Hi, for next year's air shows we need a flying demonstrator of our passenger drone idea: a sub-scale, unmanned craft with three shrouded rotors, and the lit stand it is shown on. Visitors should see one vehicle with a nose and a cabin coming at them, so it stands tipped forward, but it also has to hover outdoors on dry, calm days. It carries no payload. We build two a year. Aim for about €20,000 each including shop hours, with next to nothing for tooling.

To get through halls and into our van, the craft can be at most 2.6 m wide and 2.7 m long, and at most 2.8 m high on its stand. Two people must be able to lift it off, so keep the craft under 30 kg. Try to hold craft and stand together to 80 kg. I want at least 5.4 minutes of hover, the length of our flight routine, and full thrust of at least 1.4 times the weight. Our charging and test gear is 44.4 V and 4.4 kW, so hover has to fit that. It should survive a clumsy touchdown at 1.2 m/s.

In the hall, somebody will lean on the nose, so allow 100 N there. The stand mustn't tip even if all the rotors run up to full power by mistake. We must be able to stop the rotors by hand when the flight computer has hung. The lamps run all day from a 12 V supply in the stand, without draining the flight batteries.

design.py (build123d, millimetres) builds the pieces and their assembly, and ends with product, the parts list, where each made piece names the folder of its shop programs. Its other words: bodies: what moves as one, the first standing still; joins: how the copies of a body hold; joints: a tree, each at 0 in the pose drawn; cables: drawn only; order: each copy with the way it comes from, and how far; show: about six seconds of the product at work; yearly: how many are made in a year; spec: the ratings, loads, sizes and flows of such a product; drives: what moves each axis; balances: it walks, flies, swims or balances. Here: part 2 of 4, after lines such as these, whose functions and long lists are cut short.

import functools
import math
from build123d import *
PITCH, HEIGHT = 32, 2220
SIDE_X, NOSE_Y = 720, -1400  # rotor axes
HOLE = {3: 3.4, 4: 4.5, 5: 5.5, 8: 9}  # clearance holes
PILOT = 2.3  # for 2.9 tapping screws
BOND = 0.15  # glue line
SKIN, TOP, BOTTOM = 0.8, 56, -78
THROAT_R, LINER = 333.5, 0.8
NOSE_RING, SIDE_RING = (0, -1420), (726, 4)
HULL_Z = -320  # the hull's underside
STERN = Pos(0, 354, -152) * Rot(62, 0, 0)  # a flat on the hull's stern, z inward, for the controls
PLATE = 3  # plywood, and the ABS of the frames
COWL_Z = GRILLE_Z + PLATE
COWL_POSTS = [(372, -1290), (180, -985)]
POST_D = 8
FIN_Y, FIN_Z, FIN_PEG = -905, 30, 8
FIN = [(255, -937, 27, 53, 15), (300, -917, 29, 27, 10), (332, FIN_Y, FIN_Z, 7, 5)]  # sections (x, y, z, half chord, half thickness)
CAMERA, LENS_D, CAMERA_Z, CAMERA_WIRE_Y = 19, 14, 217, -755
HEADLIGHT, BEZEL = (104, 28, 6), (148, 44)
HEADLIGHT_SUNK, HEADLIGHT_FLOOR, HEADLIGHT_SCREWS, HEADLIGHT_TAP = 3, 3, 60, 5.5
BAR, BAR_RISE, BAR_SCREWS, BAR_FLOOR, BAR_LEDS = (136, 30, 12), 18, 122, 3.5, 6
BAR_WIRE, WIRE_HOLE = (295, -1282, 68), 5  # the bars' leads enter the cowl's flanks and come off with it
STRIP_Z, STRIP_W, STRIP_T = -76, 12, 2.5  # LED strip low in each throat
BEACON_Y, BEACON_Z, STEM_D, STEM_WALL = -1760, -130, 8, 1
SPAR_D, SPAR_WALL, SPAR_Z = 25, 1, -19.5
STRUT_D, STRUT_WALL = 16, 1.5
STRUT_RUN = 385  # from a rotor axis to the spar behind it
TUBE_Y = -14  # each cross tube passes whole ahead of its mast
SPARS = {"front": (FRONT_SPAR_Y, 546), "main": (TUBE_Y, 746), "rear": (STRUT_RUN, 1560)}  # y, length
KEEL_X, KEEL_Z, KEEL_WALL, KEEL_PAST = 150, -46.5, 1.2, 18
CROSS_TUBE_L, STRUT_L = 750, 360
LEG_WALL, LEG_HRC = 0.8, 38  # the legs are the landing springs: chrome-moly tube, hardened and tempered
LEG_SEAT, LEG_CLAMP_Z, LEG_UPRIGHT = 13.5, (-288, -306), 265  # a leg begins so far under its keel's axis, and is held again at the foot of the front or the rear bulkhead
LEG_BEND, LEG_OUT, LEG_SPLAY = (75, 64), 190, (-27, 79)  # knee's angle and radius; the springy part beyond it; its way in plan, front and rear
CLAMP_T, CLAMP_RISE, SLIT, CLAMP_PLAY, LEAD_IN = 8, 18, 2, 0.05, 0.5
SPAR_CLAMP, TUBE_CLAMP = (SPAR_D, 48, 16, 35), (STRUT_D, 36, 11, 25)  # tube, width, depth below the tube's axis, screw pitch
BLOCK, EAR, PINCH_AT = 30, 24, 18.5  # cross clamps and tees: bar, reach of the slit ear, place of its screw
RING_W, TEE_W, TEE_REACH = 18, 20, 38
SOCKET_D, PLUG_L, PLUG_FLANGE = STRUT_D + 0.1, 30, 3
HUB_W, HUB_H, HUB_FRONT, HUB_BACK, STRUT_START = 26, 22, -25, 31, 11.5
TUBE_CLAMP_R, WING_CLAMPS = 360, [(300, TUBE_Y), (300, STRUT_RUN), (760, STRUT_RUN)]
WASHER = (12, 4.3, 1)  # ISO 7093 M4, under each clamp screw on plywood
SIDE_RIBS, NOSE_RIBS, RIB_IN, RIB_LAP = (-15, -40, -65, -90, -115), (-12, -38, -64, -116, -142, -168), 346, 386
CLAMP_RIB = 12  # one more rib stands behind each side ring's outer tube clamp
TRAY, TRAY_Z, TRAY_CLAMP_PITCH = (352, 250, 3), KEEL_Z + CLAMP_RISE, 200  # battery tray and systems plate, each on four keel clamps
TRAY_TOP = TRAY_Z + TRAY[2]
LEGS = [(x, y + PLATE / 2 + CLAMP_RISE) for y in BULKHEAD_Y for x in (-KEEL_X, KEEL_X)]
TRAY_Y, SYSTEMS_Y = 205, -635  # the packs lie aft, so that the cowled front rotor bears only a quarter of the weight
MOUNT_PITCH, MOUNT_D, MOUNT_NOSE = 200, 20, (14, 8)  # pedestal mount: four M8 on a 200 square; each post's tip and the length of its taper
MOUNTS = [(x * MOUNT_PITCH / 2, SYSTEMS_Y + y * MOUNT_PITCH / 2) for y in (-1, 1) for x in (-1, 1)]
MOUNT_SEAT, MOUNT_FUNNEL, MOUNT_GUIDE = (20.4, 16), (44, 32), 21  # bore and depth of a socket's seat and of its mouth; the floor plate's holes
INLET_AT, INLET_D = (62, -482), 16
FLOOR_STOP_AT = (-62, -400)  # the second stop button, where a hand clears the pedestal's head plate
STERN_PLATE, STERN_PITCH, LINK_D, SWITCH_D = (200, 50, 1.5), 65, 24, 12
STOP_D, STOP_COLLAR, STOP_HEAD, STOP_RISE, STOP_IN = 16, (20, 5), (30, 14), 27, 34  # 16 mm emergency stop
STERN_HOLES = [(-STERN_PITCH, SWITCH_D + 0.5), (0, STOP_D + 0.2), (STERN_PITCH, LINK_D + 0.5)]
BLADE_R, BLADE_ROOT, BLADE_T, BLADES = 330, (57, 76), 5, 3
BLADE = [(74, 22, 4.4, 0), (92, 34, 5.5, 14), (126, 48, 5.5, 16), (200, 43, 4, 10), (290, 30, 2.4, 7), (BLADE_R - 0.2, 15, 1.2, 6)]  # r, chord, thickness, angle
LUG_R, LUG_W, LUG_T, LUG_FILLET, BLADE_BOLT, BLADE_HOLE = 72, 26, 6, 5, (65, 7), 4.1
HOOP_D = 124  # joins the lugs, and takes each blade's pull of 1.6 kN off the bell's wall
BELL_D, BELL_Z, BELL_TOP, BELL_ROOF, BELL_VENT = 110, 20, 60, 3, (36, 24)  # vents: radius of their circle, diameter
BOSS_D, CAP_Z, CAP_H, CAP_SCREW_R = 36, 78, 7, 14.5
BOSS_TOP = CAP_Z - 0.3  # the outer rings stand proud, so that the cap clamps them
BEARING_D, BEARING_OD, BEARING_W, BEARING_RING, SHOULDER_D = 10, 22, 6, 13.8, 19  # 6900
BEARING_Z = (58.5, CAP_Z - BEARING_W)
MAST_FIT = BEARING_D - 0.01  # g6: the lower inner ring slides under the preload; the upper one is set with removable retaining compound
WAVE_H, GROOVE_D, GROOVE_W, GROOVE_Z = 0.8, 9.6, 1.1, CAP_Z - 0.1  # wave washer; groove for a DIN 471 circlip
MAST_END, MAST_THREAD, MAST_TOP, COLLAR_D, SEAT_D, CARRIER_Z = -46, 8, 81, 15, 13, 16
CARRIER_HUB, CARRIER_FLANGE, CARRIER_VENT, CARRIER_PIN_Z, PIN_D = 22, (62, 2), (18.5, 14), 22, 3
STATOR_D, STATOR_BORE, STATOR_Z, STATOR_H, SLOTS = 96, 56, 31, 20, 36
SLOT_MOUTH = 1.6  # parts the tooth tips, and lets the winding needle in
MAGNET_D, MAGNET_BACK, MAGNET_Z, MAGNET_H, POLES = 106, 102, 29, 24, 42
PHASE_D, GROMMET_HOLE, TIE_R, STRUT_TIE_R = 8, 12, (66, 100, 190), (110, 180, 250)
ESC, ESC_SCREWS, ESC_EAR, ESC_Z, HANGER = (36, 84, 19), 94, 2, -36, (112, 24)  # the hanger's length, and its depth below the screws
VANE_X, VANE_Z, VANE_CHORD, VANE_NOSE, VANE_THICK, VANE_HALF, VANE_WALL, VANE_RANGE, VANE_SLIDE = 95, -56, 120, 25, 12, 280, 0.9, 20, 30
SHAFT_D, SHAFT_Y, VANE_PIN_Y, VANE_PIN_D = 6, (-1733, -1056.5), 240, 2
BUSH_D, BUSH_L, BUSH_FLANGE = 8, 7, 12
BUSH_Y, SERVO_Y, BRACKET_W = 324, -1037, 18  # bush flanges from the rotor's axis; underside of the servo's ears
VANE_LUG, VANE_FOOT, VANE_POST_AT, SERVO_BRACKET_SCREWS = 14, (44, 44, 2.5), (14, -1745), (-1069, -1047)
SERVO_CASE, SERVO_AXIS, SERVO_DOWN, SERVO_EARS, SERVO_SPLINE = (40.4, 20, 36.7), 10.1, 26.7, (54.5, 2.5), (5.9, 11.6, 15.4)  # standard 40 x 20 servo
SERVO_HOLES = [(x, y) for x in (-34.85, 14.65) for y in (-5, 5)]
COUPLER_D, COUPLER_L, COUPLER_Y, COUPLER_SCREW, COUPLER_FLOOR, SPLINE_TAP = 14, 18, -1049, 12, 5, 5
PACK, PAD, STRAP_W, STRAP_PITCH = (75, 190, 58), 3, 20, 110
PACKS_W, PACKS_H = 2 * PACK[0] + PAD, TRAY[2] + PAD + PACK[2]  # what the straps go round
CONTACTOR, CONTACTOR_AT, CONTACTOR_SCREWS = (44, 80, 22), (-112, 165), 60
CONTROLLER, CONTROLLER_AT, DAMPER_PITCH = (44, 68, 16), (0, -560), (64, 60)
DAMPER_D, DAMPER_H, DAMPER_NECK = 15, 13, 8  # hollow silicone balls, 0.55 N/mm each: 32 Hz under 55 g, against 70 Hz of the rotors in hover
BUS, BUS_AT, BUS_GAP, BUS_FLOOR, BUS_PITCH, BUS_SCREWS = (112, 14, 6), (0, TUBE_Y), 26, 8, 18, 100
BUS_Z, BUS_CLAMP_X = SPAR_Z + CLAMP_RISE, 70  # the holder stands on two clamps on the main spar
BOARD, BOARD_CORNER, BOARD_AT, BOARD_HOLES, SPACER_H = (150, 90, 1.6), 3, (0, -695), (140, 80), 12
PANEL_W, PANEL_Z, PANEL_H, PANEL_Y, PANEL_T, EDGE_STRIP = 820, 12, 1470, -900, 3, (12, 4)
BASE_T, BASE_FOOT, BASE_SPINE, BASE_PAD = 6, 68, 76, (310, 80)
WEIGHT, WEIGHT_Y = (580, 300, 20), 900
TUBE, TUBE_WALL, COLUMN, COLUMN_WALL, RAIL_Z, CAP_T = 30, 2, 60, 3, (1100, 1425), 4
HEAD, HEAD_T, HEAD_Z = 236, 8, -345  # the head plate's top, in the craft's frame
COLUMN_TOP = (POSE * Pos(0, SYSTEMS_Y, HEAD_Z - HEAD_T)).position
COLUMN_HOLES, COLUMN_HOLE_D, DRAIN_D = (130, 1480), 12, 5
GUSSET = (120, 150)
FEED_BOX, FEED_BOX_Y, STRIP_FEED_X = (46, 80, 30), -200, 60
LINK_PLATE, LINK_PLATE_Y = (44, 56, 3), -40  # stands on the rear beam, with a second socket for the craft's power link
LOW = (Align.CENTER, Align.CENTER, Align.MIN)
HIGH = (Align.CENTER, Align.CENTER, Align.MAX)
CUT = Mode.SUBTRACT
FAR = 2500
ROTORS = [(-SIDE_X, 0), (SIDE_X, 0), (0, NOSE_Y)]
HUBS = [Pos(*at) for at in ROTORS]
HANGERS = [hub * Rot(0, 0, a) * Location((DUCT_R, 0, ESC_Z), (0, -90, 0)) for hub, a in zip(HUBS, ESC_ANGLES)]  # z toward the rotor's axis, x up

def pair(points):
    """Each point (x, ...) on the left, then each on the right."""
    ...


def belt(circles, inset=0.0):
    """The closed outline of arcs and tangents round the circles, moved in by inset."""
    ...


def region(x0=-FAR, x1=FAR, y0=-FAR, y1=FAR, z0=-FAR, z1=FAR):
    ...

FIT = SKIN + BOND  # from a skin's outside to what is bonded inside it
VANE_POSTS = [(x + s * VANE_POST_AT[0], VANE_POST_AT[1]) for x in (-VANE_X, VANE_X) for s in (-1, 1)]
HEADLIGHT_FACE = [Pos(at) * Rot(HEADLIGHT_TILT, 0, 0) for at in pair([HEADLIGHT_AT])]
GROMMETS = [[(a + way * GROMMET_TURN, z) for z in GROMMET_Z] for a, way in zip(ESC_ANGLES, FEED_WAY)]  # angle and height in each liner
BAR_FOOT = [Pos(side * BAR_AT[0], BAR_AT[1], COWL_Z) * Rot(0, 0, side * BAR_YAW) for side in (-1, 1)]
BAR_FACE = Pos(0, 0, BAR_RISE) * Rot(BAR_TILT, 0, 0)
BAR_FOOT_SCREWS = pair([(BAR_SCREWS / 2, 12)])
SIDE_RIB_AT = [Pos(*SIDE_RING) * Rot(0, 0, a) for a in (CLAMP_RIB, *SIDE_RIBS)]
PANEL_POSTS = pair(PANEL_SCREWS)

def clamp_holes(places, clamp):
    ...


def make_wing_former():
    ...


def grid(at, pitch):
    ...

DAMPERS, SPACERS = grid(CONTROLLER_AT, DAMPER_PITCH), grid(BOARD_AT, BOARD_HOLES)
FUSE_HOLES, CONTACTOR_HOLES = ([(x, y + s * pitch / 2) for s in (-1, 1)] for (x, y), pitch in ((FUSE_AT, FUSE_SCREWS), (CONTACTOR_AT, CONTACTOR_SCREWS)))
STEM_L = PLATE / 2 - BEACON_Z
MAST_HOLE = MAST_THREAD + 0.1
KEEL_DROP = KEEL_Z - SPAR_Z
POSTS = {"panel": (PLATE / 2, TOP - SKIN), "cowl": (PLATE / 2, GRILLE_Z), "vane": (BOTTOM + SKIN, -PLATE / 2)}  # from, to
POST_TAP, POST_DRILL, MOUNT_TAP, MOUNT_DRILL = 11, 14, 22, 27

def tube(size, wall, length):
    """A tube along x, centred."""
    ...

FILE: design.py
def make_cross_tube():
    return tube(STRUT_D, STRUT_WALL, CROSS_TUBE_L)


def make_strut():
    return tube(STRUT_D, STRUT_WALL, STRUT_L)


LEG_KNEE = Pos(LEG_BEND[1], 0, -LEG_UPRIGHT) * Rot(0, -LEG_BEND[0], 0) * Pos(-LEG_BEND[1], 0)  # where the bend ends


def make_leg():
    """Down from z = 0, then out toward +x; it gives about 35 before it yields."""
    with BuildPart() as leg:
        with BuildLine() as path:
            Line((0, 0, 0), (0, 0, -LEG_UPRIGHT))
            TangentArc((0, 0, -LEG_UPRIGHT), LEG_KNEE.position, tangent=(0, 0, -1))
            Line(LEG_KNEE.position, (LEG_KNEE * Pos(0, 0, -LEG_OUT)).position)
        with BuildSketch():
            Circle(STRUT_D / 2)
            Circle(STRUT_D / 2 - LEG_WALL, mode=CUT)
        sweep(path=path.wire())
    return leg.part


def make_beacon_stem():
    return tube(STEM_D, STEM_WALL, STEM_L)


def turned(*profile):
    """A solid of revolution about z through (diameter, z)."""
    with BuildPart() as part:
        with BuildSketch(Plane.XZ):
            Polygon(*[(d / 2, z) for d, z in profile], align=None)
        revolve(axis=Axis.Z)
    return part.part


def bore(size, length, lead_in=LEAD_IN, both_ends=False):
    """A bore from z = 0 down, with its lead-in chamfer."""
    far = [(size, lead_in - length), (size + 2 * lead_in, -length)] if both_ends else [(size, -length)]
    return turned((0, 0), (size + 2 * lead_in, 0), (size, -lead_in), *far, (0, -length))


def tapped(thread, tap_depth, drill, drill_depth):
    """A blind tapped hole from z = 0 down, ending in the drill's point."""
    return turned((0, 0), (thread, 0), (thread, -tap_depth), (drill, -tap_depth), (drill, -drill_depth), (0, -drill_depth - 0.3 * drill))


def pinch_hole(length, to_slit):
    """An M4 screw's way from z = 0 down: clear as far as the slit, tapped beyond it."""
    return turned((0, 0), (HOLE[4], 0), (HOLE[4], -to_slit), (4, -to_slit), (4, -length), (0, -length))


def clamp_plan(clamp):
    _, width, below, _ = clamp
    with BuildSketch() as plan:
        with Locations((0, (CLAMP_RISE - below) / 2)):
            RectangleRounded(width, CLAMP_RISE + below, 2.5)
    return plan.sketch


def plate_clamp(clamp):
    """A slit clamp round a tube along x; its two screws also hold it under a plate."""
    size, width, below, pitch = clamp
    with BuildPart() as part:
        extrude(Plane.YZ * clamp_plan(clamp), amount=CLAMP_T / 2, both=True)
        with Locations(Plane.YZ.offset(CLAMP_T / 2)):
            add(bore(size + CLAMP_PLAY, CLAMP_T, both_ends=True), mode=CUT)
        with Locations((0, width / 2, 0)):
            Box(CLAMP_T, width, SLIT, mode=CUT)
        with Locations(*[(0, s * pitch / 2, CLAMP_RISE) for s in (-1, 1)]):
            add(pinch_hole(CLAMP_RISE + below, CLAMP_RISE), mode=CUT)
    return part.part


def make_spar_clamp():
    return plate_clamp(SPAR_CLAMP)


def make_tube_clamp():
    return plate_clamp(TUBE_CLAMP)


RING_MID, RING_NECK = (RING_W - BLOCK) / 2, 10
SPAR_PINCH = Location((RING_MID, -BLOCK / 2, PINCH_AT), (90, 0, 0))
KEEL_PINCH = Location((-BLOCK / 2, RING_MID, KEEL_DROP - PINCH_AT), (0, -90, 0))
TEE_PINCH = Location((0, PINCH_AT, -BLOCK / 2), (180, 0, 0))


def make_cross_clamp():
    """Two slit rings back to back: the spar along x, the keel below it along y."""
    step = RING_W - BLOCK / 2
    with BuildPart() as clamp:
        with Locations((0, 0, KEEL_DROP / 2)):
            Box(BLOCK, BLOCK, 2 * EAR - KEEL_DROP)
        add([region(x0=step, z0=-RING_NECK), region(y0=step, z1=KEEL_DROP + RING_NECK)], mode=CUT)
        with Locations(Plane.ZY.offset(BLOCK / 2), Plane((0, -BLOCK / 2, KEEL_DROP), z_dir=(0, -1, 0))):
            add(bore(SPAR_D + CLAMP_PLAY, BLOCK), mode=CUT)
        add([region(y0=-SLIT / 2, y1=SLIT / 2, z0=0), region(x0=-SLIT / 2, x1=SLIT / 2, z1=KEEL_DROP)], mode=CUT)
        with Locations(SPAR_PINCH, KEEL_PINCH):
            add(pinch_hole(BLOCK, BLOCK / 2), mode=CUT)
    return clamp.part


def make_tee():
    """A slit ring on a spar or keel along x, with a socket toward -y for a bonded strut or leg."""
    with BuildPart() as tee:
        with Locations((0, (EAR - TEE_REACH) / 2, 0)):
            Box(TEE_W, EAR + TEE_REACH, BLOCK)
        with Locations(Plane.YZ.offset(TEE_W / 2)):
            add(bore(SPAR_D + CLAMP_PLAY, TEE_W), mode=CUT)
        with Locations(Plane.XZ.offset(TEE_REACH)):
            add(bore(SOCKET_D, TEE_REACH), mode=CUT)
        add(region(y0=0, z0=-SLIT / 2, z1=SLIT / 2), mode=CUT)
        with Locations(TEE_PINCH):
            add(pinch_hole(BLOCK, BLOCK / 2), mode=CUT)
    return tee.part


def make_hub_block():
    with BuildPart() as block:
        with Locations((0, (HUB_FRONT + HUB_BACK) / 2, 0)):
            Box(HUB_W, HUB_BACK - HUB_FRONT, HUB_H)
        with Locations(Plane((HUB_W / 2, TUBE_Y, 0), z_dir=(1, 0, 0))):
            add(bore(SOCKET_D, HUB_W), mode=CUT)
        with Locations(Plane((0, HUB_BACK, 0), z_dir=(0, 1, 0))):
            add(bore(SOCKET_D, HUB_BACK - STRUT_START), mode=CUT)
        with Locations((0, 0, HUB_H / 2)):
            add(bore(MAST_HOLE, HUB_H), mode=CUT)
        Cylinder(PIN_D / 2, 2 * HUB_W, rotation=(0, 90, 0), mode=CUT)
    return block.part


PLUG_D = SPAR_D - 2 * SPAR_WALL - 0.1


def make_spar_plug():
    with BuildPart() as plug:
        add(turned((0, -PLUG_L), (PLUG_D - 2 * LEAD_IN, -PLUG_L), (PLUG_D, LEAD_IN - PLUG_L), (PLUG_D, 0), (SPAR_D - 0.2, 0), (SPAR_D - 0.2, PLUG_FLANGE), (0, PLUG_FLANGE)))
        with Locations((0, 0, PLUG_FLANGE)):
            add(bore(SOCKET_D, PLUG_L + PLUG_FLANGE), mode=CUT)
    return plug.part


def post(size, length, hole, nose=None):
    with BuildPart() as part:
        top = [(size, length - nose[1]), (nose[0], length)] if nose else [(size, length)]
        add(turned((0, 0), (size, 0), *top, (0, length)))
        with Locations((0, 0, length), Rot(180, 0, 0)):
            add(hole, mode=CUT)
    return part.part


def skin_post(kind):
    return post(POST_D, POSTS[kind][1] - POSTS[kind][0], tapped(4, POST_TAP, 3.3, POST_DRILL))


def make_panel_post():
    return skin_post("panel")


def make_cowl_post():
    return skin_post("cowl")


def make_vane_post():
    return skin_post("vane")


def make_mount_post():
    return post(MOUNT_D, TRAY_Z - HEAD_Z, tapped(8, MOUNT_TAP, 6.8, MOUNT_DRILL), MOUNT_NOSE)


def make_mount_socket():
    """A funnel under the systems plate that leads a post's tip onto its screw hole."""
    (seat, deep), (mouth, high) = MOUNT_SEAT, MOUNT_FUNNEL
    return turned((seat, 0), (seat + 12, 0), (seat + 12, -2), (seat + 4, -5), (seat + 4, -deep), (mouth + 4, -high), (mouth, -high), (seat, -deep))


def keel_plate(y):
    """The blank of a plate that lies on four keel clamps."""
    with BuildSketch() as plan, Locations((0, y)):
        RectangleRounded(*TRAY[:2], 12)
        with GridLocations(2 * KEEL_X, TRAY_CLAMP_PITCH, 2, 2), GridLocations(SPAR_CLAMP[3], 0, 2, 1):
            Circle(HOLE[4] / 2, mode=CUT)
    return plan.sketch


def make_systems_plate():
    with BuildPart() as plate:
        with BuildSketch():
            add(keel_plate(SYSTEMS_Y))
            for places, size in ((MOUNTS, HOLE[8]), (SPACERS, HOLE[3]), (DAMPERS, DAMPER_NECK)):
                with Locations(*places):
                    Circle(size / 2, mode=CUT)
            for places, size in (([(0, BOARD_AT[1] + 10)], (120, 96)), ([(0, CONTROLLER_AT[1] - 14)], (42, 76)), (pair([(62, -590)]), (34, 76)), (pair([(130, SYSTEMS_Y)]), (72, 140))):
                with Locations(*places):
                    RectangleRounded(*size, 12, mode=CUT)
        extrude(amount=TRAY[2])
    return plate.part


def make_battery_tray():
    with BuildPart() as tray:
        with BuildSketch():
            add(keel_plate(TRAY_Y))
            with Locations((0, TRAY_Y)):
                with GridLocations(PACKS_W + 3.5, STRAP_PITCH, 2, 2):
                    SlotOverall(STRAP_W + 30, 5, rotation=90, mode=CUT)  # long, so that the packs slide to trim the craft
                with GridLocations(PACK[0] - 8, 80, 2, 3):
                    RectangleRounded(54, 66, 10, mode=CUT)
            with Locations(*FUSE_HOLES, *CONTACTOR_HOLES):
                Circle(HOLE[3] / 2, mode=CUT)
            for at, size in (((150, TRAY_Y), (36, 170)), ((104, 125), (30, 70)), ((104, 285), (30, 70)), ((-150, 248), (36, 84)), (CONTACTOR_AT, (30, 44))):
                with Locations(at):
                    RectangleRounded(*size, 10, mode=CUT)
        extrude(amount=TRAY[2])
    return tray.part


def make_battery_pad():
    with BuildPart() as pad:
        with BuildSketch():
            RectangleRounded(PACK[2] - 2, PACK[1], 5)
        extrude(amount=PAD)
    return pad.part


# ---------------------------------------------------------------- Rotor drive, about its axis at the craft's heights
SEAT_TOP = BEARING_Z[0] - WAVE_H
BLOCK_TOP, BLOCK_BOTTOM = SPAR_Z + HUB_H / 2, SPAR_Z - HUB_H / 2
MAST_SEAT = SEAT_D - 0.03
CARRIER_SEAT = STATOR_BORE - 0.05
CAP_RECESS, CAP_TAP, CAP_DRILL = 4.5, 8, 10
BLADE_AT = [Rot(0, 0, 90 + 360 / BLADES * k) for k in range(BLADES)]
BLADE_BOLTS = [at * Pos(BLADE_BOLT[0], s * BLADE_BOLT[1]) for at in BLADE_AT for s in (-1, 1)]
CAP_SCREWS = [at * Pos(CAP_SCREW_R, 0) for at in BLADE_AT]


def make_mast():
    with BuildPart() as mast:
        add(turned((0, MAST_END), (MAST_THREAD - 2, MAST_END), (MAST_THREAD, MAST_END + 1), (MAST_THREAD, BLOCK_TOP), (COLLAR_D, BLOCK_TOP), (COLLAR_D, CARRIER_Z),
                   (MAST_SEAT, CARRIER_Z), (MAST_SEAT, SEAT_TOP - 0.3), (MAST_SEAT - 0.6, SEAT_TOP), (MAST_FIT, SEAT_TOP), (MAST_FIT, MAST_TOP - LEAD_IN), (MAST_FIT - 2 * LEAD_IN, MAST_TOP), (0, MAST_TOP)))
        add(Pos(0, 0, GROOVE_Z) * ring(SEAT_D, GROOVE_D, GROOVE_W), mode=CUT)
        with Locations((0, 0, SPAR_Z), (0, 0, CARRIER_PIN_Z)):
            Cylinder(PIN_D / 2, 2 * COLLAR_D, rotation=(90, 0, 0), mode=CUT)
    return mast.part


def make_stator_carrier():
    flange, step = CARRIER_FLANGE
    top = STATOR_Z + STATOR_H
    with BuildPart() as carrier:
        add(turned((0, CARRIER_Z), (CARRIER_HUB, CARRIER_Z), (CARRIER_HUB, STATOR_Z - step), (flange, STATOR_Z - step), (flange, STATOR_Z), (CARRIER_SEAT, STATOR_Z),
                   (CARRIER_SEAT, top - LEAD_IN), (CARRIER_SEAT - 2 * LEAD_IN, top), (0, top)))
        with Locations((0, 0, top)):
            add(bore(SEAT_D, top - CARRIER_Z, both_ends=True), mode=CUT)
        with PolarLocations(CARRIER_VENT[0], 6):
            Cylinder(CARRIER_VENT[1] / 2, FAR, mode=CUT)
        with Locations((0, 0, CARRIER_PIN_Z)):
            Cylinder(PIN_D / 2, 2 * CARRIER_HUB, rotation=(90, 0, 0), mode=CUT)
    return carrier.part


def lug_plan():
    with BuildSketch() as plan:
        Circle(HOOP_D / 2)
        with Locations(*BLADE_AT):
            Rectangle(LUG_R, LUG_W, align=(Align.MIN, Align.CENTER))
        fillet([v for v in plan.vertices() if abs(math.hypot(v.X, v.Y) - HOOP_D / 2) > 1 or abs(v.Y) > 1], LUG_FILLET)
    return plan.sketch


def make_bell():
    with BuildPart() as bell:
        add(turned((0, BELL_Z), (BELL_D, BELL_Z), (BELL_D, BELL_TOP - 2), (BELL_D - 4, BELL_TOP), (BOSS_D, BELL_TOP), (BOSS_D, BOSS_TOP), (0, BOSS_TOP)))
        extrude(Pos(0, 0, BELL_Z) * lug_plan(), amount=LUG_T)
        add(turned((0, BELL_Z), (MAGNET_D + 2 * LEAD_IN, BELL_Z), (MAGNET_D, BELL_Z + LEAD_IN), (MAGNET_D, MAGNET_Z + MAGNET_H), (MAGNET_BACK, MAGNET_Z + MAGNET_H),
                   (MAGNET_BACK, BELL_TOP - BELL_ROOF), (SHOULDER_D, BELL_TOP - BELL_ROOF), (SHOULDER_D, BOSS_TOP), (0, BOSS_TOP)), mode=CUT)
        with Locations((0, 0, BOSS_TOP)):
            add(bore(BEARING_OD, BOSS_TOP - BEARING_Z[0]), mode=CUT)
            with Locations(*CAP_SCREWS):
                add(tapped(3, CAP_TAP, 2.5, CAP_DRILL), mode=CUT)
        with PolarLocations(BELL_VENT[0], 6):
            Cylinder(BELL_VENT[1] / 2, FAR, mode=CUT)
        with Locations(*BLADE_BOLTS):
            Cylinder(BLADE_HOLE / 2, FAR, mode=CUT)
    return bell.part


SPACER_OD, SPACER_L = BEARING_OD - 0.1, BEARING_Z[1] - BEARING_Z[0] - BEARING_W


def make_bearing_spacer():
    with BuildPart() as spacer:
        Cylinder(SPACER_OD / 2, SPACER_L, align=LOW)
        Cylinder(SHOULDER_D / 2, SPACER_L, align=LOW, mode=CUT)
    return spacer.part


def make_bearing_cap():
    with BuildPart() as cap:
        Cylinder(BOSS_D / 2, CAP_H, align=LOW)
        chamfer(cap.edges().sort_by(Axis.Z)[-1], LEAD_IN)
        Cylinder(SHOULDER_D / 2, CAP_RECESS, align=LOW, mode=CUT)
        with Locations(*CAP_SCREWS):
            Cylinder(HOLE[3] / 2, FAR, mode=CUT)
    return cap.part


def make_stator_core():
    with BuildPart() as core:
        with BuildSketch(Plane.XY.offset(STATOR_Z)):
            Circle(STATOR_D / 2)
            Circle(STATOR_BORE / 2, mode=CUT)
            with PolarLocations(STATOR_D / 2 - 7, SLOTS):
                Rectangle(11, 3.2, mode=CUT)
            with PolarLocations(STATOR_D / 2, SLOTS):
                Rectangle(4, SLOT_MOUTH, mode=CUT)
        extrude(amount=STATOR_H)
    return core.part


def make_stator_winding():
    # End turns above and below the core, joined through its slots
    with BuildPart() as winding:
        with BuildSketch(Plane.XY.offset(STATOR_Z)), PolarLocations(STATOR_D / 2 - 7, SLOTS):
            Rectangle(10.6, 2.8)
        extrude(amount=STATOR_H)
        for z in (STATOR_Z - 4, STATOR_Z + STATOR_H):
            add(turned((STATOR_D - 26, z), (STATOR_D - 2.5, z), (STATOR_D - 2.5, z + 4), (STATOR_D - 26, z + 4)))
    return winding.part


def make_magnet_ring():
    with BuildPart() as ring:
        with BuildSketch(Plane.XY.offset(MAGNET_Z)):
            Circle(MAGNET_D / 2 - 0.025)
            Circle(STATOR_D / 2 + 0.5, mode=CUT)
            with PolarLocations(STATOR_D / 2, POLES):
                Rectangle(MAGNET_BACK - STATOR_D, 1, mode=CUT)
        extrude(amount=MAGNET_H)
    return ring.part


def blade(hand):
    # The bought blade's cambered section is drawn as an ellipse
    inner, outer = BLADE_ROOT
    with BuildPart() as part:
        for r, chord, thick, angle in BLADE:
            with BuildSketch(Plane.YZ.offset(r)), Locations((0, BELL_Z - BLADE_T / 2)):
                Ellipse(chord / 2, thick / 2, rotation=hand * angle)
        loft()
        with BuildSketch(Plane.XY.offset(BELL_Z)):
            with Locations(((inner + outer) / 2, 0)):
                RectangleRounded(outer - inner, LUG_W, 4)
            with Locations(*[(BLADE_BOLT[0], s * BLADE_BOLT[1]) for s in (-1, 1)]):
                Circle(BLADE_HOLE / 2, mode=CUT)
        extrude(amount=-BLADE_T)
    return part.part


def make_blade_cw():
    return blade(-1)


def make_blade_ccw():
    return blade(1)


# ---------------------------------------------------------------- Yaw vanes, about their axis along y
def airfoil(wall=0.0):
    """A symmetric four-digit section, pivoted just ahead of its quarter chord, nose up."""
    shares = (0.015, 0.06, 0.15, 0.3, 0.5, 0.7, 0.85) + (() if wall else (1,))
    half = lambda t: 0.6 + 4.5 * VANE_THICK * (0.2969 * math.sqrt(t) - 0.126 * t - 0.3516 * t**2 + 0.2843 * t**3 - 0.1036 * t**4) - wall
    right = [(half(t), VANE_NOSE - VANE_CHORD * t - wall * (t < 0.1)) for t in shares]
    points = [(-x, z) for x, z in reversed(right)] + [(0, VANE_NOSE - 1.3 * wall)] + right
    return Face(Wire([Edge.make_spline(points), Edge.make_line(points[-1], points[0])]))


def make_vane_half():
    with BuildPart() as vane:
        extrude(Plane.XZ * airfoil(), amount=VANE_HALF, dir=(0, -1, 0))
        with BuildSketch(Plane.XZ):
            add(airfoil(VANE_WALL))
            Rectangle(VANE_THICK, SHAFT_D + 2.6, mode=CUT)
        extrude(amount=VANE_HALF - 2, dir=(0, -1, 0), mode=CUT)
        Cylinder(SHAFT_D / 2 + 0.15, FAR, rotation=(90, 0, 0), mode=CUT)
        with Locations((0, -VANE_PIN_Y, 0)):
            Cylinder(VANE_PIN_D / 2, FAR, rotation=(0, 90, 0), mode=CUT)
    return vane.part


def make_vane_shaft():
    with BuildPart() as shaft:
        with BuildSketch(Plane.XZ.offset(NOSE_Y - SHAFT_Y[0])):
            Circle(SHAFT_D / 2)
        extrude(amount=SHAFT_Y[0] - SHAFT_Y[1])
        with GridLocations(0, 2 * VANE_PIN_Y, 1, 2):
            Cylinder(VANE_PIN_D / 2, 2 * SHAFT_D, rotation=(0, 90, 0), mode=CUT)
    return shaft.part


BRACKET_TOP = -PLATE / 2 - VANE_Z


def make_vane_bracket():
    """A lug round the front bush, on a foot that shuts the skin's slot from below."""
    width, length, thick = VANE_FOOT
    sole = BOTTOM - VANE_Z
    with BuildPart() as bracket:
        with BuildSketch(Plane.XZ.offset(BUSH_Y)):
            Circle(VANE_LUG / 2)
            Rectangle(VANE_LUG, -sole, align=(Align.CENTER, Align.MAX))
            Circle(BUSH_D / 2 + BOND, mode=CUT)
        extrude(amount=BUSH_L)
        with BuildSketch(Plane.XY.offset(sole)):
            with Locations((0, -BUSH_Y - length / 2)):
                RectangleRounded(width, length, 6)
            with Locations(*pair([(VANE_POST_AT[0], VANE_POST_AT[1] - NOSE_Y)])):
                Circle(HOLE[4] / 2, mode=CUT)
        extrude(amount=-thick)
    return bracket.part


def make_servo_bracket():
    ears = SERVO_Y - NOSE_Y - SERVO_EARS[1]
    near, wall, middle = BUSH_Y + BUSH_L, ears - 7, SERVO_AXIS - SERVO_CASE[0] / 2
    with BuildPart() as bracket:
        with BuildSketch(Plane.YZ):
            Polygon((BUSH_Y, -9), (near, -9), (near, BRACKET_TOP - 11), (wall, BRACKET_TOP - 11), (wall, 12), (ears, 12), (ears, BRACKET_TOP), (BUSH_Y, BRACKET_TOP), align=None)
        extrude(amount=BRACKET_W / 2, both=True)
        Cylinder(BUSH_D / 2 + BOND, FAR, rotation=(90, 0, 0), mode=CUT)
        with Locations(*[(0, y - NOSE_Y, BRACKET_TOP) for y in SERVO_BRACKET_SCREWS]):
            Cylinder(PILOT / 2, 9, align=HIGH, mode=CUT)
        with BuildSketch(Plane.XZ.offset(-ears)):
            with Locations((middle, 0)):
                RectangleRounded(SERVO_EARS[0] + 4, SERVO_CASE[1] + 8, 3)
                Rectangle(SERVO_CASE[0] + 0.6, SERVO_CASE[1] + 0.6, mode=CUT)
            with Locations(*SERVO_HOLES):
                Circle(PILOT / 2, mode=CUT)
        extrude(amount=ears - wall)
    return bracket.part


def make_servo_case():
    middle = SERVO_AXIS - SERVO_CASE[0] / 2
    with BuildPart() as case:
        with BuildSketch(Plane.XY.offset(-SERVO_DOWN)), Locations((middle, 0)):
            RectangleRounded(*SERVO_CASE[:2], 1)
        extrude(amount=SERVO_CASE[2])
        with BuildSketch():
            with Locations((middle, 0)):
                RectangleRounded(SERVO_EARS[0], SERVO_CASE[1], 1.6)
            with Locations(*SERVO_HOLES):
                Circle(2.2, mode=CUT)
        extrude(amount=SERVO_EARS[1])
        Cylinder(6.5, SERVO_SPLINE[1], align=LOW)
        with Locations((0, 0, SERVO_SPLINE[1])):
            Cylinder(SERVO_SPLINE[0] / 2 + 0.1, 2, align=HIGH, mode=CUT)
    return case.part


def make_servo_output():
    size, low, top = SERVO_SPLINE
    return turned((0, low - 2), (size, low - 2), (size, top), (3, top), (3, top - SPLINE_TAP), (0, top - SPLINE_TAP))


def make_coupler():
    """A 25-tooth servo coupler for a 6 shaft, from the spline's end at z = 0."""
    # The spline that carries its torque is drawn as a plain seat
    spline, deep = SERVO_SPLINE[0], SERVO_SPLINE[2] + COUPLER_Y - SERVO_Y
    with BuildPart() as coupler:
        add(turned((spline, 0), (COUPLER_D, 0), (COUPLER_D, COUPLER_L), (SHAFT_D, COUPLER_L), (SHAFT_D, COUPLER_FLOOR), (HOLE[3], COUPLER_FLOOR), (HOLE[3], deep), (spline, deep)))
        with Locations(Location((0, 0, COUPLER_SCREW), (90, 0, 0))):
            Cylinder(2, COUPLER_D, align=LOW, mode=CUT)
    return coupler.part


def make_bush():
    return turned((SHAFT_D + 0.06, 1), (BUSH_FLANGE, 1), (BUSH_FLANGE, 0), (BUSH_D, 0), (BUSH_D, -BUSH_L), (SHAFT_D + 0.06, -BUSH_L))


# ---------------------------------------------------------------- Power distribution and electronics
BUS_TAPS = [(k - 2) * BUS_PITCH for k in range(5)]
BUS_TOP = BUS_Z + BUS_FLOOR + BUS[2]
LUG_THICK = 2
PLUG = (24, 22, 13)
PLUG_Z = 40


def make_bus_bar():
    with BuildPart() as bar:
        Box(*BUS, align=LOW)
        with Locations(*[(x, 0) for x in BUS_TAPS]):
            Cylinder(2.5, FAR, mode=CUT)
        with GridLocations(BUS_SCREWS, 0, 2, 1):
            Cylinder(HOLE[3] / 2, FAR, mode=CUT)
    return bar.part


def make_bus_holder():
    length, width, high = BUS
    with BuildPart() as holder:
        with BuildSketch():
            RectangleRounded(length + 6, BUS_GAP + width + 6, 3)
        extrude(amount=BUS_FLOOR + 2)
        with Locations((0, 0, BUS_FLOOR)):
            Box(length + 6, 3, high + 12, align=LOW)  # a barrier between the poles
            with GridLocations(0, BUS_GAP, 1, 2):
                Box(length + 0.6, width + 0.6, high, align=LOW, mode=CUT)
                Box(4 * BUS_PITCH + 10, width - 4, BUS_FLOOR - 2, align=HIGH, mode=CUT)
                with GridLocations(BUS_SCREWS, 0, 2, 1):
                    Cylinder(PILOT / 2, BUS_FLOOR, align=HIGH, mode=CUT)
        with BuildSketch():
            RectangleRounded(2 * BUS_CLAMP_X + 16, SPAR_CLAMP[1], 3)
            Rectangle(length, SPAR_CLAMP[1], mode=CUT)
            with GridLocations(2 * BUS_CLAMP_X, SPAR_CLAMP[3], 2, 2):
                Circle(HOLE[4] / 2, mode=CUT)
        extrude(amount=PLATE)
    return holder.part


def lug(barrel):
    """A tubular M5 cable lug, its barrel toward +y."""
    with BuildPart() as part:
        with BuildSketch():
            with Locations((0, 4)):
                RectangleRounded(11, 20, 4)
            Circle(2.65, mode=CUT)
        extrude(amount=LUG_THICK)
        with BuildSketch(Plane.XZ.offset(-10)), Locations((0, barrel / 2 + 0.5)):
            Circle(barrel / 2)
        extrude(amount=-14)
    return part.part


RING_TERMINAL_HOLE = 5.3  # hole in the ring
RING_TERMINAL_B = 8  # ring's outer diameter
RING_TERMINAL_T = 0.75  # ring thickness
RING_TERMINAL_F = 7  # from the stud's axis to the sleeve
RING_TERMINAL_H = 10  # sleeve length
RING_TERMINAL_BARREL = 3.3  # barrel's outer diameter; its bore is BARREL - 2 T
RING_TERMINAL_BARRELL = 4.8  # barrel length
RING_TERMINAL_SLEEVE = 4.3  # sleeve diameter before crimping


def make_ring_terminal_terminal():
    with BuildPart() as terminal:
        with BuildSketch():
            Circle(RING_TERMINAL_B / 2)
            with Locations((RING_TERMINAL_F / 2 - 0.1, 0)):
                Rectangle(RING_TERMINAL_F - 0.2, 0.85 * RING_TERMINAL_BARREL)  # the neck, which runs into the barrel
            Circle(RING_TERMINAL_HOLE / 2, mode=Mode.SUBTRACT)
        extrude(amount=RING_TERMINAL_T)
        with BuildSketch(Plane.YZ.offset(RING_TERMINAL_F - 0.8)):
            with Locations((0, RING_TERMINAL_BARREL / 2)):
                Circle(RING_TERMINAL_BARREL / 2)
                Circle(RING_TERMINAL_BARREL / 2 - RING_TERMINAL_T, mode=Mode.SUBTRACT)
        extrude(amount=RING_TERMINAL_BARRELL)
    return terminal.part


def make_ring_terminal_sleeve():
    with BuildPart() as sleeve:
        with BuildSketch(Plane.YZ.offset(RING_TERMINAL_F)):
            with Locations((0, RING_TERMINAL_BARREL / 2)):
                Circle(RING_TERMINAL_SLEEVE / 2)
                Circle(RING_TERMINAL_BARREL / 2 + 0.03, mode=Mode.SUBTRACT)
        extrude(amount=RING_TERMINAL_H)
        fillet(sleeve.edges().filter_by(GeomType.CIRCLE).group_by(Axis.X)[-1].sort_by(SortBy.RADIUS)[-1], 0.2)
    return sleeve.part


def make_supply_board():
    with BuildPart() as board:
        with BuildSketch():
            RectangleRounded(*BOARD[:2], BOARD_CORNER)
            with GridLocations(*BOARD_HOLES, 2, 2):
                Circle(1.6, mode=CUT)
        extrude(amount=BOARD[2])
    return board.part


def unit(size, screws=0, fins=0):
    """A bought box; screws: the pitch of two M3 holes in its floor."""
    with BuildPart() as box:
        with BuildSketch():
            RectangleRounded(*size[:2], 3)
        extrude(amount=size[2])
        chamfer(box.edges().group_by(Axis.Z)[-1], 1)
        if fins:
            with Locations((0, 0, size[2])), GridLocations(0, size[1] / (fins + 1), 1, fins):
                Box(size[0], 4, 7, align=HIGH, mode=CUT)
        if screws:
            with GridLocations(0, screws, 1, 2):
                Cylinder(1.5, 7, align=LOW, mode=CUT)
    return box.part


def make_speed_controller():
    with BuildPart() as controller:
        add(unit(ESC, fins=12))
        with BuildSketch():
            SlotCenterToCenter(ESC_SCREWS, 10, rotation=90)
            with GridLocations(0, ESC_SCREWS, 1, 2):
                Circle(HOLE[3] / 2, mode=CUT)
        extrude(amount=ESC_EAR)
    return controller.part


def make_pack():
    with BuildPart() as pack:
        Box(*PACK, align=LOW)
        fillet(pack.edges().filter_by(Axis.Y), 4)
        with Locations((0, -PACK[1] / 2, PLUG_Z)):
            Box(PLUG[0] + 4, 20, PLUG[2] + 4)  # its keyed socket
            Box(PLUG[0] + 0.1, 10, PLUG[2] + 0.1, align=(Align.CENTER, Align.MAX, Align.CENTER), mode=CUT)
    return pack.part


def make_pack_plug():
    with BuildPart() as plug:
        Box(*PLUG, align=(Align.CENTER, Align.MAX, Align.CENTER))
        chamfer(plug.edges().filter_by(Axis.Y).group_by(Axis.X)[0], 3)
    return plug.part


def make_strap():
    with BuildPart() as strap:
        with BuildSketch(Plane.XZ), Locations((0, PACKS_H / 2)):
            RectangleRounded(PACKS_W + 3.5, PACKS_H + 3, 2)
            Rectangle(PACKS_W + 0.5, PACKS_H, mode=CUT)
        extrude(amount=STRAP_W / 2, both=True)
    return strap.part


def panel_unit(size, inside, outside, socket=0):
    """A round socket or switch whose flange bears on the skin at z = 0; socket: the bore for its plug."""
    low = [(0, -2), (socket, -2), (socket, -outside)] if socket else [(0, -outside)]
    return turned(*low, (size + 1, -outside), (size + 1, -2), (size + 5, -2), (size + 5, 0), (size, 0), (size, 10), (size - 2, 10), (size - 2, inside), (0, inside))


def make_stop_button():
    # Its head's 4 of travel is left out
    (collar, collar_h), (head, head_h) = STOP_COLLAR, STOP_HEAD
    return turned((0, -STOP_RISE), (head - 12, -STOP_RISE), (head - 3, 3 - STOP_RISE), (head, head_h / 2 - STOP_RISE), (head, head_h - STOP_RISE), (STOP_D - 3, head_h - STOP_RISE),
                  (STOP_D - 3, -collar_h), (collar, -collar_h), (collar, 0), (STOP_D, 0), (STOP_D, 10), (STOP_D - 1, 10), (STOP_D - 1, STOP_IN), (0, STOP_IN))


def panel_nut(size):
    with BuildPart() as part:
        with BuildSketch():
            RegularPolygon(size / 2 + 2, 6, major_radius=False)
            Circle(size / 2, mode=CUT)
        extrude(amount=3)
    return part.part


def panel_plug(size, length):
    return turned((0, -2), (size, -2), (size, -12), (size + 6, -12), (size + 6, 6 - length), (size - 4, -length), (0, -length))


# ---------------------------------------------------------------- Lamps and camera
def make_headlight():
    with BuildPart() as lamp:
        with BuildSketch():
            SlotOverall(*HEADLIGHT[:2])
        extrude(amount=HEADLIGHT[2])
        fillet(lamp.edges().group_by(Axis.Z)[-1], 1.5)
        with GridLocations(HEADLIGHT_SCREWS, 0, 2, 1):
            Cylinder(1.5, HEADLIGHT_TAP, align=LOW, mode=CUT)
    return lamp.part


def make_light_bar():
    with BuildPart() as bar:
        with BuildSketch():
            RectangleRounded(*BAR[:2], 5)
        extrude(amount=BAR[2])
        with Locations((0, 0, BAR[2])):
            Box(BAR_SCREWS - 12, 18, 3, align=HIGH, mode=CUT)
            with GridLocations(BAR_SCREWS, 0, 2, 1):
                CounterBoreHole(HOLE[3] / 2, 3.2, BAR[2] - BAR_FLOOR)
    return bar.part


def make_light_bar_lens():
    with BuildPart() as lens:
        with Locations((0, 0, BAR[2] - 3)):
            Box(BAR_SCREWS - 12.2, 4, 1, align=LOW)
            with GridLocations((BAR_SCREWS - 14) / BAR_LEDS, 0, BAR_LEDS, 1):
                Cone(7.5, 5.5, 5, align=LOW)
    return lens.part


def ring_strip(gap):
    with BuildPart() as strip:
        with BuildSketch(Plane.XZ), Locations((THROAT_R - BOND, STRIP_Z)):
            Rectangle(STRIP_T, STRIP_W, align=(Align.MAX, Align.MIN))
        revolve(axis=Axis.Z, revolution_arc=360 - gap)
    return strip.part


def domed(size, stem, stem_length, high):
    with BuildPart() as lamp:
        Cylinder(size / 2, high, align=LOW)
        fillet(lamp.edges().sort_by(Axis.Z)[-1], 0.45 * size)
        Cylinder(stem / 2, stem_length, align=HIGH)
    return lamp.part

def make_camera():
    with BuildPart() as camera:
        Box(CAMERA, CAMERA, CAMERA, align=HIGH)
        Cylinder(LENS_D / 2, 7, align=LOW)
        chamfer(camera.edges().sort_by(Axis.Z)[-1], 1.5)
    return camera.part


# ---------------------------------------------------------------- Pedestal
UPRIGHT_L, RAIL_L = PANEL_H - BASE_T - CAP_T, PANEL_W - 2 * TUBE
BRACE_L = COLUMN_TOP.Y - COLUMN / 2 - PANEL_Y - TUBE
COLUMN_L = COLUMN_TOP.Z - BASE_T
FRONT_BEAM_L, REAR_BEAM_L = BRACE_L + TUBE - CAP_T - 2, WEIGHT_Y + WEIGHT[1] / 4 - COLUMN_TOP.Y - COLUMN / 2


def square_tube(size, wall, length, holes=()):
    """Along z from 0; holes are (height, diameter) in its +y wall."""
    with BuildPart() as part:
        with BuildSketch():
            RectangleRounded(size, size, 2 * wall)
            RectangleRounded(size - 2 * wall, size - 2 * wall, wall, mode=CUT)
        extrude(amount=length)
        for z, hole in holes:
            with Locations(Location((0, 0, z), (-90, 0, 0))):
                Cylinder(hole / 2, size, align=LOW, mode=CUT)
    return part.part


def make_upright():
    return square_tube(TUBE, TUBE_WALL, UPRIGHT_L, [(TUBE, DRAIN_D)])


def make_rail():
    return square_tube(TUBE, TUBE_WALL, RAIL_L, [(TUBE, DRAIN_D)])


def make_brace():
    return square_tube(TUBE, TUBE_WALL, BRACE_L, [(TUBE, DRAIN_D)])


def make_column():
    with BuildPart() as column:
        add(square_tube(COLUMN, COLUMN_WALL, COLUMN_L + COLUMN, [(z, COLUMN_HOLE_D) for z in COLUMN_HOLES]))
        split(bisect_by=Plane(Pos(0, 0, COLUMN_L) * Rot(PITCH, 0, 0)), keep=Keep.BOTTOM)
    return column.part


def make_front_beam():
    return square_tube(COLUMN, COLUMN_WALL, FRONT_BEAM_L)


def make_rear_beam():
    return square_tube(COLUMN, COLUMN_WALL, REAR_BEAM_L)


def make_base_plate():
    """A foot under the uprights, a spine under the front beam and a pad under the column."""
    front = PANEL_Y - 8
    with BuildPart() as base:
        with BuildSketch() as plan:
            with Locations((0, front)):
                Rectangle(PANEL_W + 16, BASE_FOOT, align=(Align.CENTER, Align.MIN))
                Rectangle(BASE_SPINE, COLUMN_TOP.Y - front, align=(Align.CENTER, Align.MIN))
            with Locations((0, COLUMN_TOP.Y)):
                Rectangle(*BASE_PAD)
            fillet(plan.vertices(), 6)
        extrude(amount=BASE_T)
    return base.part


def make_counterweight():
    with BuildPart() as weight:
        with BuildSketch():
            RectangleRounded(*WEIGHT[:2], 20)
        extrude(amount=WEIGHT[2])
    return weight.part


def make_gusset():
    wide, high = GUSSET
    with BuildPart() as gusset:
        with BuildSketch(Plane.XZ):
            Polygon((10, 0), (wide, 0), (wide, 10), (10, high), (0, high), (0, 10), align=None)  # its corner clears the column's weld
        extrude(amount=BASE_T / 2, both=True)
    return gusset.part


def make_head_plate():
    with BuildPart() as head:
        with BuildSketch():
            RectangleRounded(HEAD, HEAD, 20)
            with GridLocations(MOUNT_PITCH, MOUNT_PITCH, 2, 2):
                Circle(HOLE[8] / 2, mode=CUT)
        extrude(amount=HEAD_T)
    return head.part


def make_link_plate():
    with BuildPart() as plate:
        with BuildSketch():
            RectangleRounded(*LINK_PLATE[:2], 4)
            Circle(LINK_D / 2 + 0.25, mode=CUT)
        extrude(amount=LINK_PLATE[2])
    return plate.part


def make_front_panel():
    with BuildPart() as panel:
        with BuildSketch():
            with Locations((0, (PANEL_Z + PANEL_H) / 2)):
                RectangleRounded(PANEL_W, PANEL_H - PANEL_Z, 3)
            with Locations((STRIP_FEED_X, PANEL_Z + EDGE_STRIP[0] / 2 + 1)):
                Circle(WIRE_HOLE / 2, mode=CUT)
        extrude(amount=PANEL_T)
    return panel.part


def edge_strip(length):
    with BuildPart() as strip:
        Box(length, *EDGE_STRIP, align=LOW)
        chamfer(strip.edges().filter_by(Axis.X).group_by(Axis.Z)[-1], 1.5)
    return strip.part


def tube_plug(size, wall):
    # Its ribs, 0.5 over the tube's bore as sold, are drawn squeezed flat
    inside = size - 2 * wall
    with BuildPart() as plug:
        with BuildSketch():
            RectangleRounded(size, size, 2 * wall)
        extrude(amount=CAP_T)
        with BuildSketch():
            RectangleRounded(inside + 0.08, inside + 0.08, wall + 0.04)
            Rectangle(inside - 1.6 * wall, inside - 1.6 * wall, mode=CUT)
        extrude(amount=-13)
    return plug.part


# ---------------------------------------------------------------- Standard parts
HEADS = {"ISO4762": {3: (5.5, 3), 4: (7, 4), 8: (13, 8)}, "ISO7380": {3: (5.7, 1.65), 4: (7.6, 2.2), 5: (9.5, 2.75)}, "TAPPING": {2.9: (5.5, 2.4)}}


@functools.cache
def screw(standard, size, length):
    head, high = HEADS[standard][size]
    crown = [(head, 0.9 * high), (0.9 * head, high)] if standard == "ISO4762" else [(head, 0.15 * high), (0.9 * head, 0.45 * high), (0.55 * head, high)]
    with BuildPart() as part:
        add(turned((0, -length), (0.78 * size, -length), (size, 0.12 * size - length), (size, 0), (head, 0), *crown, (0, high)))
        with BuildSketch(Plane.XY.offset(high)):
            RegularPolygon(0.22 * head, 6)
        extrude(amount=-0.55 * high, mode=CUT)
    return part.part


@functools.cache
def lock_nut(size):
    flats, hexagon, high = {4: (7, 3.2, 5), 8: (13, 6.8, 9.2)}[size]
    with BuildPart() as nut:
        with BuildSketch():
            RegularPolygon(flats / 2, 6, major_radius=False)
        extrude(amount=hexagon)
        Cylinder(0.45 * flats, high, align=LOW)
        Cylinder(size / 2, high, align=LOW, mode=CUT)
    return nut.part


def spring_pin(size, length):
    """As driven: it is sold about a tenth larger than its hole."""
    with BuildPart() as pin:
        Cylinder(size / 2, length)
        Cylinder(0.3 * size, length, mode=CUT)
        Box(0.12 * size, size, length, align=(Align.CENTER, Align.MAX, Align.CENTER), mode=CUT)
    return pin.part


def ring(outside, inside, high):
    return turned((inside, 0), (outside, 0), (outside, high), (inside, high))


def make_bearing_outer():
    shield = BEARING_RING + 0.2
    return turned((shield, 0.3), (SHOULDER_D, 0.3), (SHOULDER_D, 0), (BEARING_OD, 0), (BEARING_OD, BEARING_W), (SHOULDER_D, BEARING_W), (SHOULDER_D, BEARING_W - 0.3), (shield, BEARING_W - 0.3))


def make_wave_washer():
    wave = (WAVE_H - 0.2) / 2
    edge = lambda r: Edge.make_spline([(r * math.cos(a), r * math.sin(a), wave + wave * math.cos(3 * a)) for a in (math.radians(10 * k) for k in range(36))], periodic=True)
    with BuildPart() as washer:
        extrude(Face.make_surface_from_curves(edge(BEARING_D / 2 + 0.1), edge(8)), amount=0.2, dir=(0, 0, 1))
    return washer.part


def make_circlip():
    with BuildPart() as clip:
        with BuildSketch():
            with Locations((0, 0.36)):
                Circle(GROOVE_D / 2 + 1.44)
            with Locations(*pair([(2.7, -5.3)])):
                RectangleRounded(3, 4.4, 1)
            Circle(GROOVE_D / 2, mode=CUT)
            Rectangle(2.4, 12, align=(Align.CENTER, Align.MAX), mode=CUT)
        extrude(amount=1)
    return clip.part


def make_thumb_screw():
    with BuildPart() as part:
        with BuildSketch():
            Circle(8)
            with PolarLocations(8, 24):
                Rectangle(0.7, 0.7, rotation=45, mode=CUT)
        extrude(amount=3.5)
        Cylinder(2, 10, align=HIGH)
    return part.part


def make_grommet(wall=LINER):
    face = wall / 2
    half = [(GROMMET_HOLE, face), (GROMMET_HOLE + 2.4, face + 0.1), (GROMMET_HOLE + 3, face + 0.5), (GROMMET_HOLE + 1, face + 1.5), (PHASE_D + 0.4, face + 1.5)]
    return turned(*half, *[(d, -z) for d, z in reversed(half)])


def make_cable_tie():
    """Round a strut on the axis and the motor's leads beside it at +x."""
    circles = [(0, 0, STRUT_D / 2 + 1), ((STRUT_D + PHASE_D) / 2 + 0.2, 0, PHASE_D / 2 + 1.1)]
    with BuildPart() as tie:
        with BuildSketch():
            add(Face(belt(circles)))
            with Locations((0, -STRUT_D / 2 - 2.5)):
                Rectangle(6, 4.6)
            add(Face(belt(circles, 1)), mode=CUT)
        extrude(amount=1.8, both=True)
    return tie.part


def make_foot():
    return turned((0, 0), (STRUT_D - 0.5, 0), (STRUT_D - 0.5, 20), (STRUT_D + 4, 20), (STRUT_D + 10, -9), (STRUT_D + 6, -12), (0, -12))


def make_damper():
    """A ball between two necks, each in a 3 plate and with a button beyond it; its hollow is left out."""
    half = [(DAMPER_D, 1.5), (DAMPER_D - 3, DAMPER_H / 2 - 1.5), (DAMPER_NECK + 3, DAMPER_H / 2), (DAMPER_NECK, DAMPER_H / 2), (DAMPER_NECK, DAMPER_H / 2 + PLATE),
            (DAMPER_NECK + 2.4, DAMPER_H / 2 + PLATE), (DAMPER_NECK - 1, DAMPER_H / 2 + PLATE + 2), (0, DAMPER_H / 2 + PLATE + 2)]
    return turned(*half, *[(d, -z) for d, z in reversed(half)])


# ---------------------------------------------------------------- Where the copies sit, in the craft's frame: left, right, then nose
FLIP = Rot(180, 0, 0)
ALONG_Y = Rot(90, 0, 0)  # z turned toward the nose


def level(points, z, turn=Location()):
    return [Pos(x, y, z) * turn for x, y, *_ in map(tuple, points)]


def each(places, inner):
    return [a * b for a in places for b in inner]


CROSS_CLAMPS = level([(x, SPARS[spar][0]) for spar in ("main", "rear", "front") for x in (-KEEL_X, KEEL_X)], SPAR_Z)
TEES = each(HUBS, [Pos(0, STRUT_RUN, SPAR_Z)]) + level(LEGS, KEEL_Z, Rot(0, 0, 90) * ALONG_Y)
SPAR_CLAMPS = level(pair(WING_CLAMPS) + pair([(BUS_CLAMP_X, TUBE_Y)]), SPAR_Z)
TRAY_CLAMPS = level([at for y in (SYSTEMS_Y, TRAY_Y) for at in grid((0, y), (2 * KEEL_X, TRAY_CLAMP_PITCH))], KEEL_Z, Rot(0, 0, 90))
TUBE_CLAMPS = level(pair([(SIDE_X + TUBE_CLAMP_R, TUBE_Y)]) + pair([(TUBE_CLAMP_R, NOSE_Y + TUBE_Y)]), SPAR_Z)
TUBE_CLAMPS += [at for legs, z in zip((LEGS[:2], LEGS[2:]), LEG_CLAMP_Z) for at in level(legs, z, ALONG_Y * Rot(0, 0, 90))]
LEG_PLACES = [Pos(x, y, KEEL_Z - LEG_SEAT) * Rot(0, 0, a if x > 0 else 180 - a) for (x, y), a in zip(LEGS, (a for a in LEG_SPLAY for _ in range(2)))]


def clamp_screws(places, clamp, plate):
    return each(places, level(clamp_holes([(0, 0)], clamp), CLAMP_RISE + plate))


SPAR_CLAMP_SCREWS = clamp_screws(SPAR_CLAMPS, SPAR_CLAMP, PLATE + WASHER[2]) + clamp_screws(TRAY_CLAMPS, SPAR_CLAMP, TRAY[2])
TUBE_CLAMP_SCREWS = clamp_screws(TUBE_CLAMPS, TUBE_CLAMP, PLATE + WASHER[2])
WASHERS = clamp_screws(TUBE_CLAMPS, TUBE_CLAMP, PLATE) + clamp_screws(SPAR_CLAMPS, SPAR_CLAMP, PLATE)
SPAR_PINCHES, KEEL_PINCHES, TEE_PINCHES = each(CROSS_CLAMPS, [SPAR_PINCH]), each(CROSS_CLAMPS, [KEEL_PINCH]), each(TEES, [TEE_PINCH])
PLUGS = [Location((s * SPARS["main"][1] / 2, TUBE_Y, SPAR_Z), (0, s * 90, 0)) for s in (-1, 1)]
SIDE_RIB_PLACES = [Pos(-SIDE_RING[0], SIDE_RING[1]) * Rot(0, 0, 180 - a) for a in (CLAMP_RIB, *SIDE_RIBS)] + SIDE_RIB_AT
GROMMET_PLACES = [hub * Rot(0, 0, a) * Location((THROAT_R + LINER / 2, 0, z), (0, -90, 0)) for hub, both_holes in zip(HUBS, GROMMETS) for a, z in both_holes]
TIES = [Location(Plane((s * (SIDE_X - r), TUBE_Y, SPAR_Z), x_dir=(0, -1, 0), z_dir=(1, 0, 0))) for s in (-1, 1) for r in TIE_R]
TIES += [Location(Plane((0, NOSE_Y + r, SPAR_Z), x_dir=(0, 0, -1), z_dir=(0, 1, 0))) for r in STRUT_TIE_R]
POST_PLACES = {"panel": PANEL_POSTS, "cowl": pair(COWL_POSTS)}
POST_SCREWS = [at for kind, places in POST_PLACES.items() for at in level(places, POSTS[kind][0] - PLATE, FLIP)] + level(VANE_POSTS, PLATE / 2)
PANEL_SCREW_PLACES, COWL_SCREWS = level(PANEL_POSTS, TOP + SKIN), level(POST_PLACES["cowl"], COWL_Z)
MOUNT_SCREWS = level(MOUNTS, TRAY_TOP) + level(MOUNTS, HEAD_Z - HEAD_T, FLIP)

BEARINGS = each(HUBS, [Pos(0, 0, z) for z in BEARING_Z])
MASTS = level(ROTORS, 0, Rot(0, 0, 90))
HUB_PINS, CARRIER_PINS = (each(MASTS, [Pos(0, 0, z) * ALONG_Y]) for z in (SPAR_Z, CARRIER_PIN_Z))
MAST_NUTS = level(ROTORS, BLOCK_BOTTOM, FLIP)
CAP_SCREW_PLACES = each(level(ROTORS, CAP_Z + CAP_H), CAP_SCREWS)
BLADE_SCREWS = each(level(ROTORS, BELL_Z + LUG_T), BLADE_BOLTS)
BLADE_NUTS = each(each(level(ROTORS, BELL_Z - BLADE_T), BLADE_BOLTS), [FLIP])

VANES = level(pair([(VANE_X, NOSE_Y)]), VANE_Z)
SERVOS = level(pair([(VANE_X, SERVO_Y)]), VANE_Z, ALONG_Y)
COUPLERS = each(SERVOS, [Pos(0, 0, SERVO_Y - COUPLER_Y)])
SET_SCREWS = each(COUPLERS, [Pos(0, 1 - SHAFT_D / 2 - 5, COUPLER_SCREW) * ALONG_Y])
HORN_SCREWS = each(COUPLERS, [Pos(0, 0, COUPLER_FLOOR)])
BUSHES = each(VANES, [Location((0, s * BUSH_Y, 0), (s * 90, 0, 0)) for s in (-1, 1)])
VANE_PINS = each(VANES, [Location((0, s * VANE_PIN_Y, 0), (0, 90, 0)) for s in (-1, 1)])
SERVO_SCREWS = each(SERVOS, level(SERVO_HOLES, 0, FLIP))
BRACKET_SCREWS = level(pair([(VANE_X, y) for y in SERVO_BRACKET_SCREWS]), PLATE / 2)
VANE_SCREWS = level(VANE_POSTS, BOTTOM - VANE_FOOT[2], FLIP)

BARS = each(BAR_FOOT, [BAR_FACE])
BAR_FRONT_SCREWS = each(BARS, level(pair([(BAR_SCREWS / 2, 0)]), BAR_FLOOR))
BAR_UNDER_SCREWS = each(BAR_FOOT, level(BAR_FOOT_SCREWS, -PLATE, FLIP))
HEADLIGHTS = each(HEADLIGHT_FACE, [Pos(0, 0, -HEADLIGHT_SUNK)])
STROBES = [Location((s * (FIN[-1][0] - 1.5), FIN_Y, FIN_Z), (0, s * 90, 0)) for s in (-1, 1)]

PACK_X, PACK_Z = (PACK[0] + PAD) / 2, TRAY_TOP + PAD
PACKS = level(pair([(PACK_X, TRAY_Y)]), PACK_Z)
PADS = level(pair([(PACK_X, TRAY_Y)]), TRAY_TOP) + [Location((-PAD / 2, TRAY_Y, PACK_Z + PACK[2] / 2), (0, 90, 0))]
ESCS, ESC_SPACERS = each(HANGERS, [Pos(0, 0, SPACER_H)]), each(HANGERS, [Pos(0, s * ESC_SCREWS / 2) for s in (-1, 1)])
ESC_SCREW_PLACES = each(ESC_SPACERS, [Pos(0, 0, -PLATE) * FLIP]) + each(ESC_SPACERS, [Pos(0, 0, SPACER_H + ESC_EAR)])
BUS_BARS = [Pos(BUS_AT[0], BUS_AT[1] + s * BUS_GAP / 2, BUS_Z + BUS_FLOOR) for s in (-1, 1)]  # plus, then minus
BUS_SCREW_PLACES = each(BUS_BARS, level(pair([(BUS_SCREWS / 2, 0)]), BUS[2]))
MAIN_TAP, LEFT_TAP, RING_TAP, FRONT_TAP, RIGHT_TAP = BUS_TAPS
FEED_LUGS, MAIN_LUGS = ([bar * Pos(x, 0, BUS[2]) * Rot(0, 0, a) for bar, a in zip(BUS_BARS, (180, 0)) for x in taps] for taps in ((LEFT_TAP, FRONT_TAP, RIGHT_TAP), (MAIN_TAP,)))
RING_LUG = BUS_BARS[1] * Pos(RING_TAP, 0, BUS[2]) * Rot(0, 0, 90)
LUG_SCREWS = each(FEED_LUGS + MAIN_LUGS, [Pos(0, 0, LUG_THICK)]) + [RING_LUG * Pos(0, 0, RING_TERMINAL_T)]
FUSE_SCREW_PLACES = level(FUSE_HOLES + CONTACTOR_HOLES, TRAY_Z, FLIP)
BOARD_Z = TRAY_TOP + SPACER_H
BOARD_SCREWS = level(SPACERS, TRAY_Z, FLIP) + level(SPACERS, BOARD_Z + BOARD[2])
CONTROLLER_Z = TRAY_TOP + DAMPER_H + PLATE
SWITCH, STOP, LINK = (STERN * Pos(x, 0) for x, _ in STERN_HOLES)
INLET, FLOOR_STOP = (Pos(*at, HULL_Z) for at in (INLET_AT, FLOOR_STOP_AT))
IN_STERN, IN_FLOOR = Pos(0, 0, FIT + STERN_PLATE[2]), Pos(0, 0, FIT + PLATE)
LINK_IN, SWITCH_IN, INLET_IN, PLUG_OUT = 32, 20, 16, 45

# The pedestal's, in the floor's frame
UPRIGHTS = level(pair([((PANEL_W - TUBE) / 2, PANEL_Y + TUBE / 2)]), BASE_T)
FRONT_BEAM = Location((0, COLUMN_TOP.Y - COLUMN / 2, BASE_T + COLUMN / 2), (90, 0, 0))
REAR_BEAM = Location((0, COLUMN_TOP.Y + COLUMN / 2, WEIGHT[2] + COLUMN / 2), (-90, 0, 0))
FEED_BOX_Z = WEIGHT[2] + COLUMN
STAND_LINK = Pos(0, LINK_PLATE_Y, FEED_BOX_Z + LINK_PLATE[1] / 2) * ALONG_Y
PANEL_FACE = Pos(0, PANEL_Y - PANEL_T, 0) * ALONG_Y
STRIP_X, STRIP_LOW = (PANEL_W - EDGE_STRIP[0]) / 2, PANEL_Z + EDGE_STRIP[0] / 2 + 1
SIDE_STRIP_L = PANEL_H - PANEL_Z - 6

if __name__ == "__main__":
    wing_former, spar_clamp, strut, stator_core, winding = make_wing_former(), make_spar_clamp(), make_strut(), make_stator_core(), make_stator_winding()
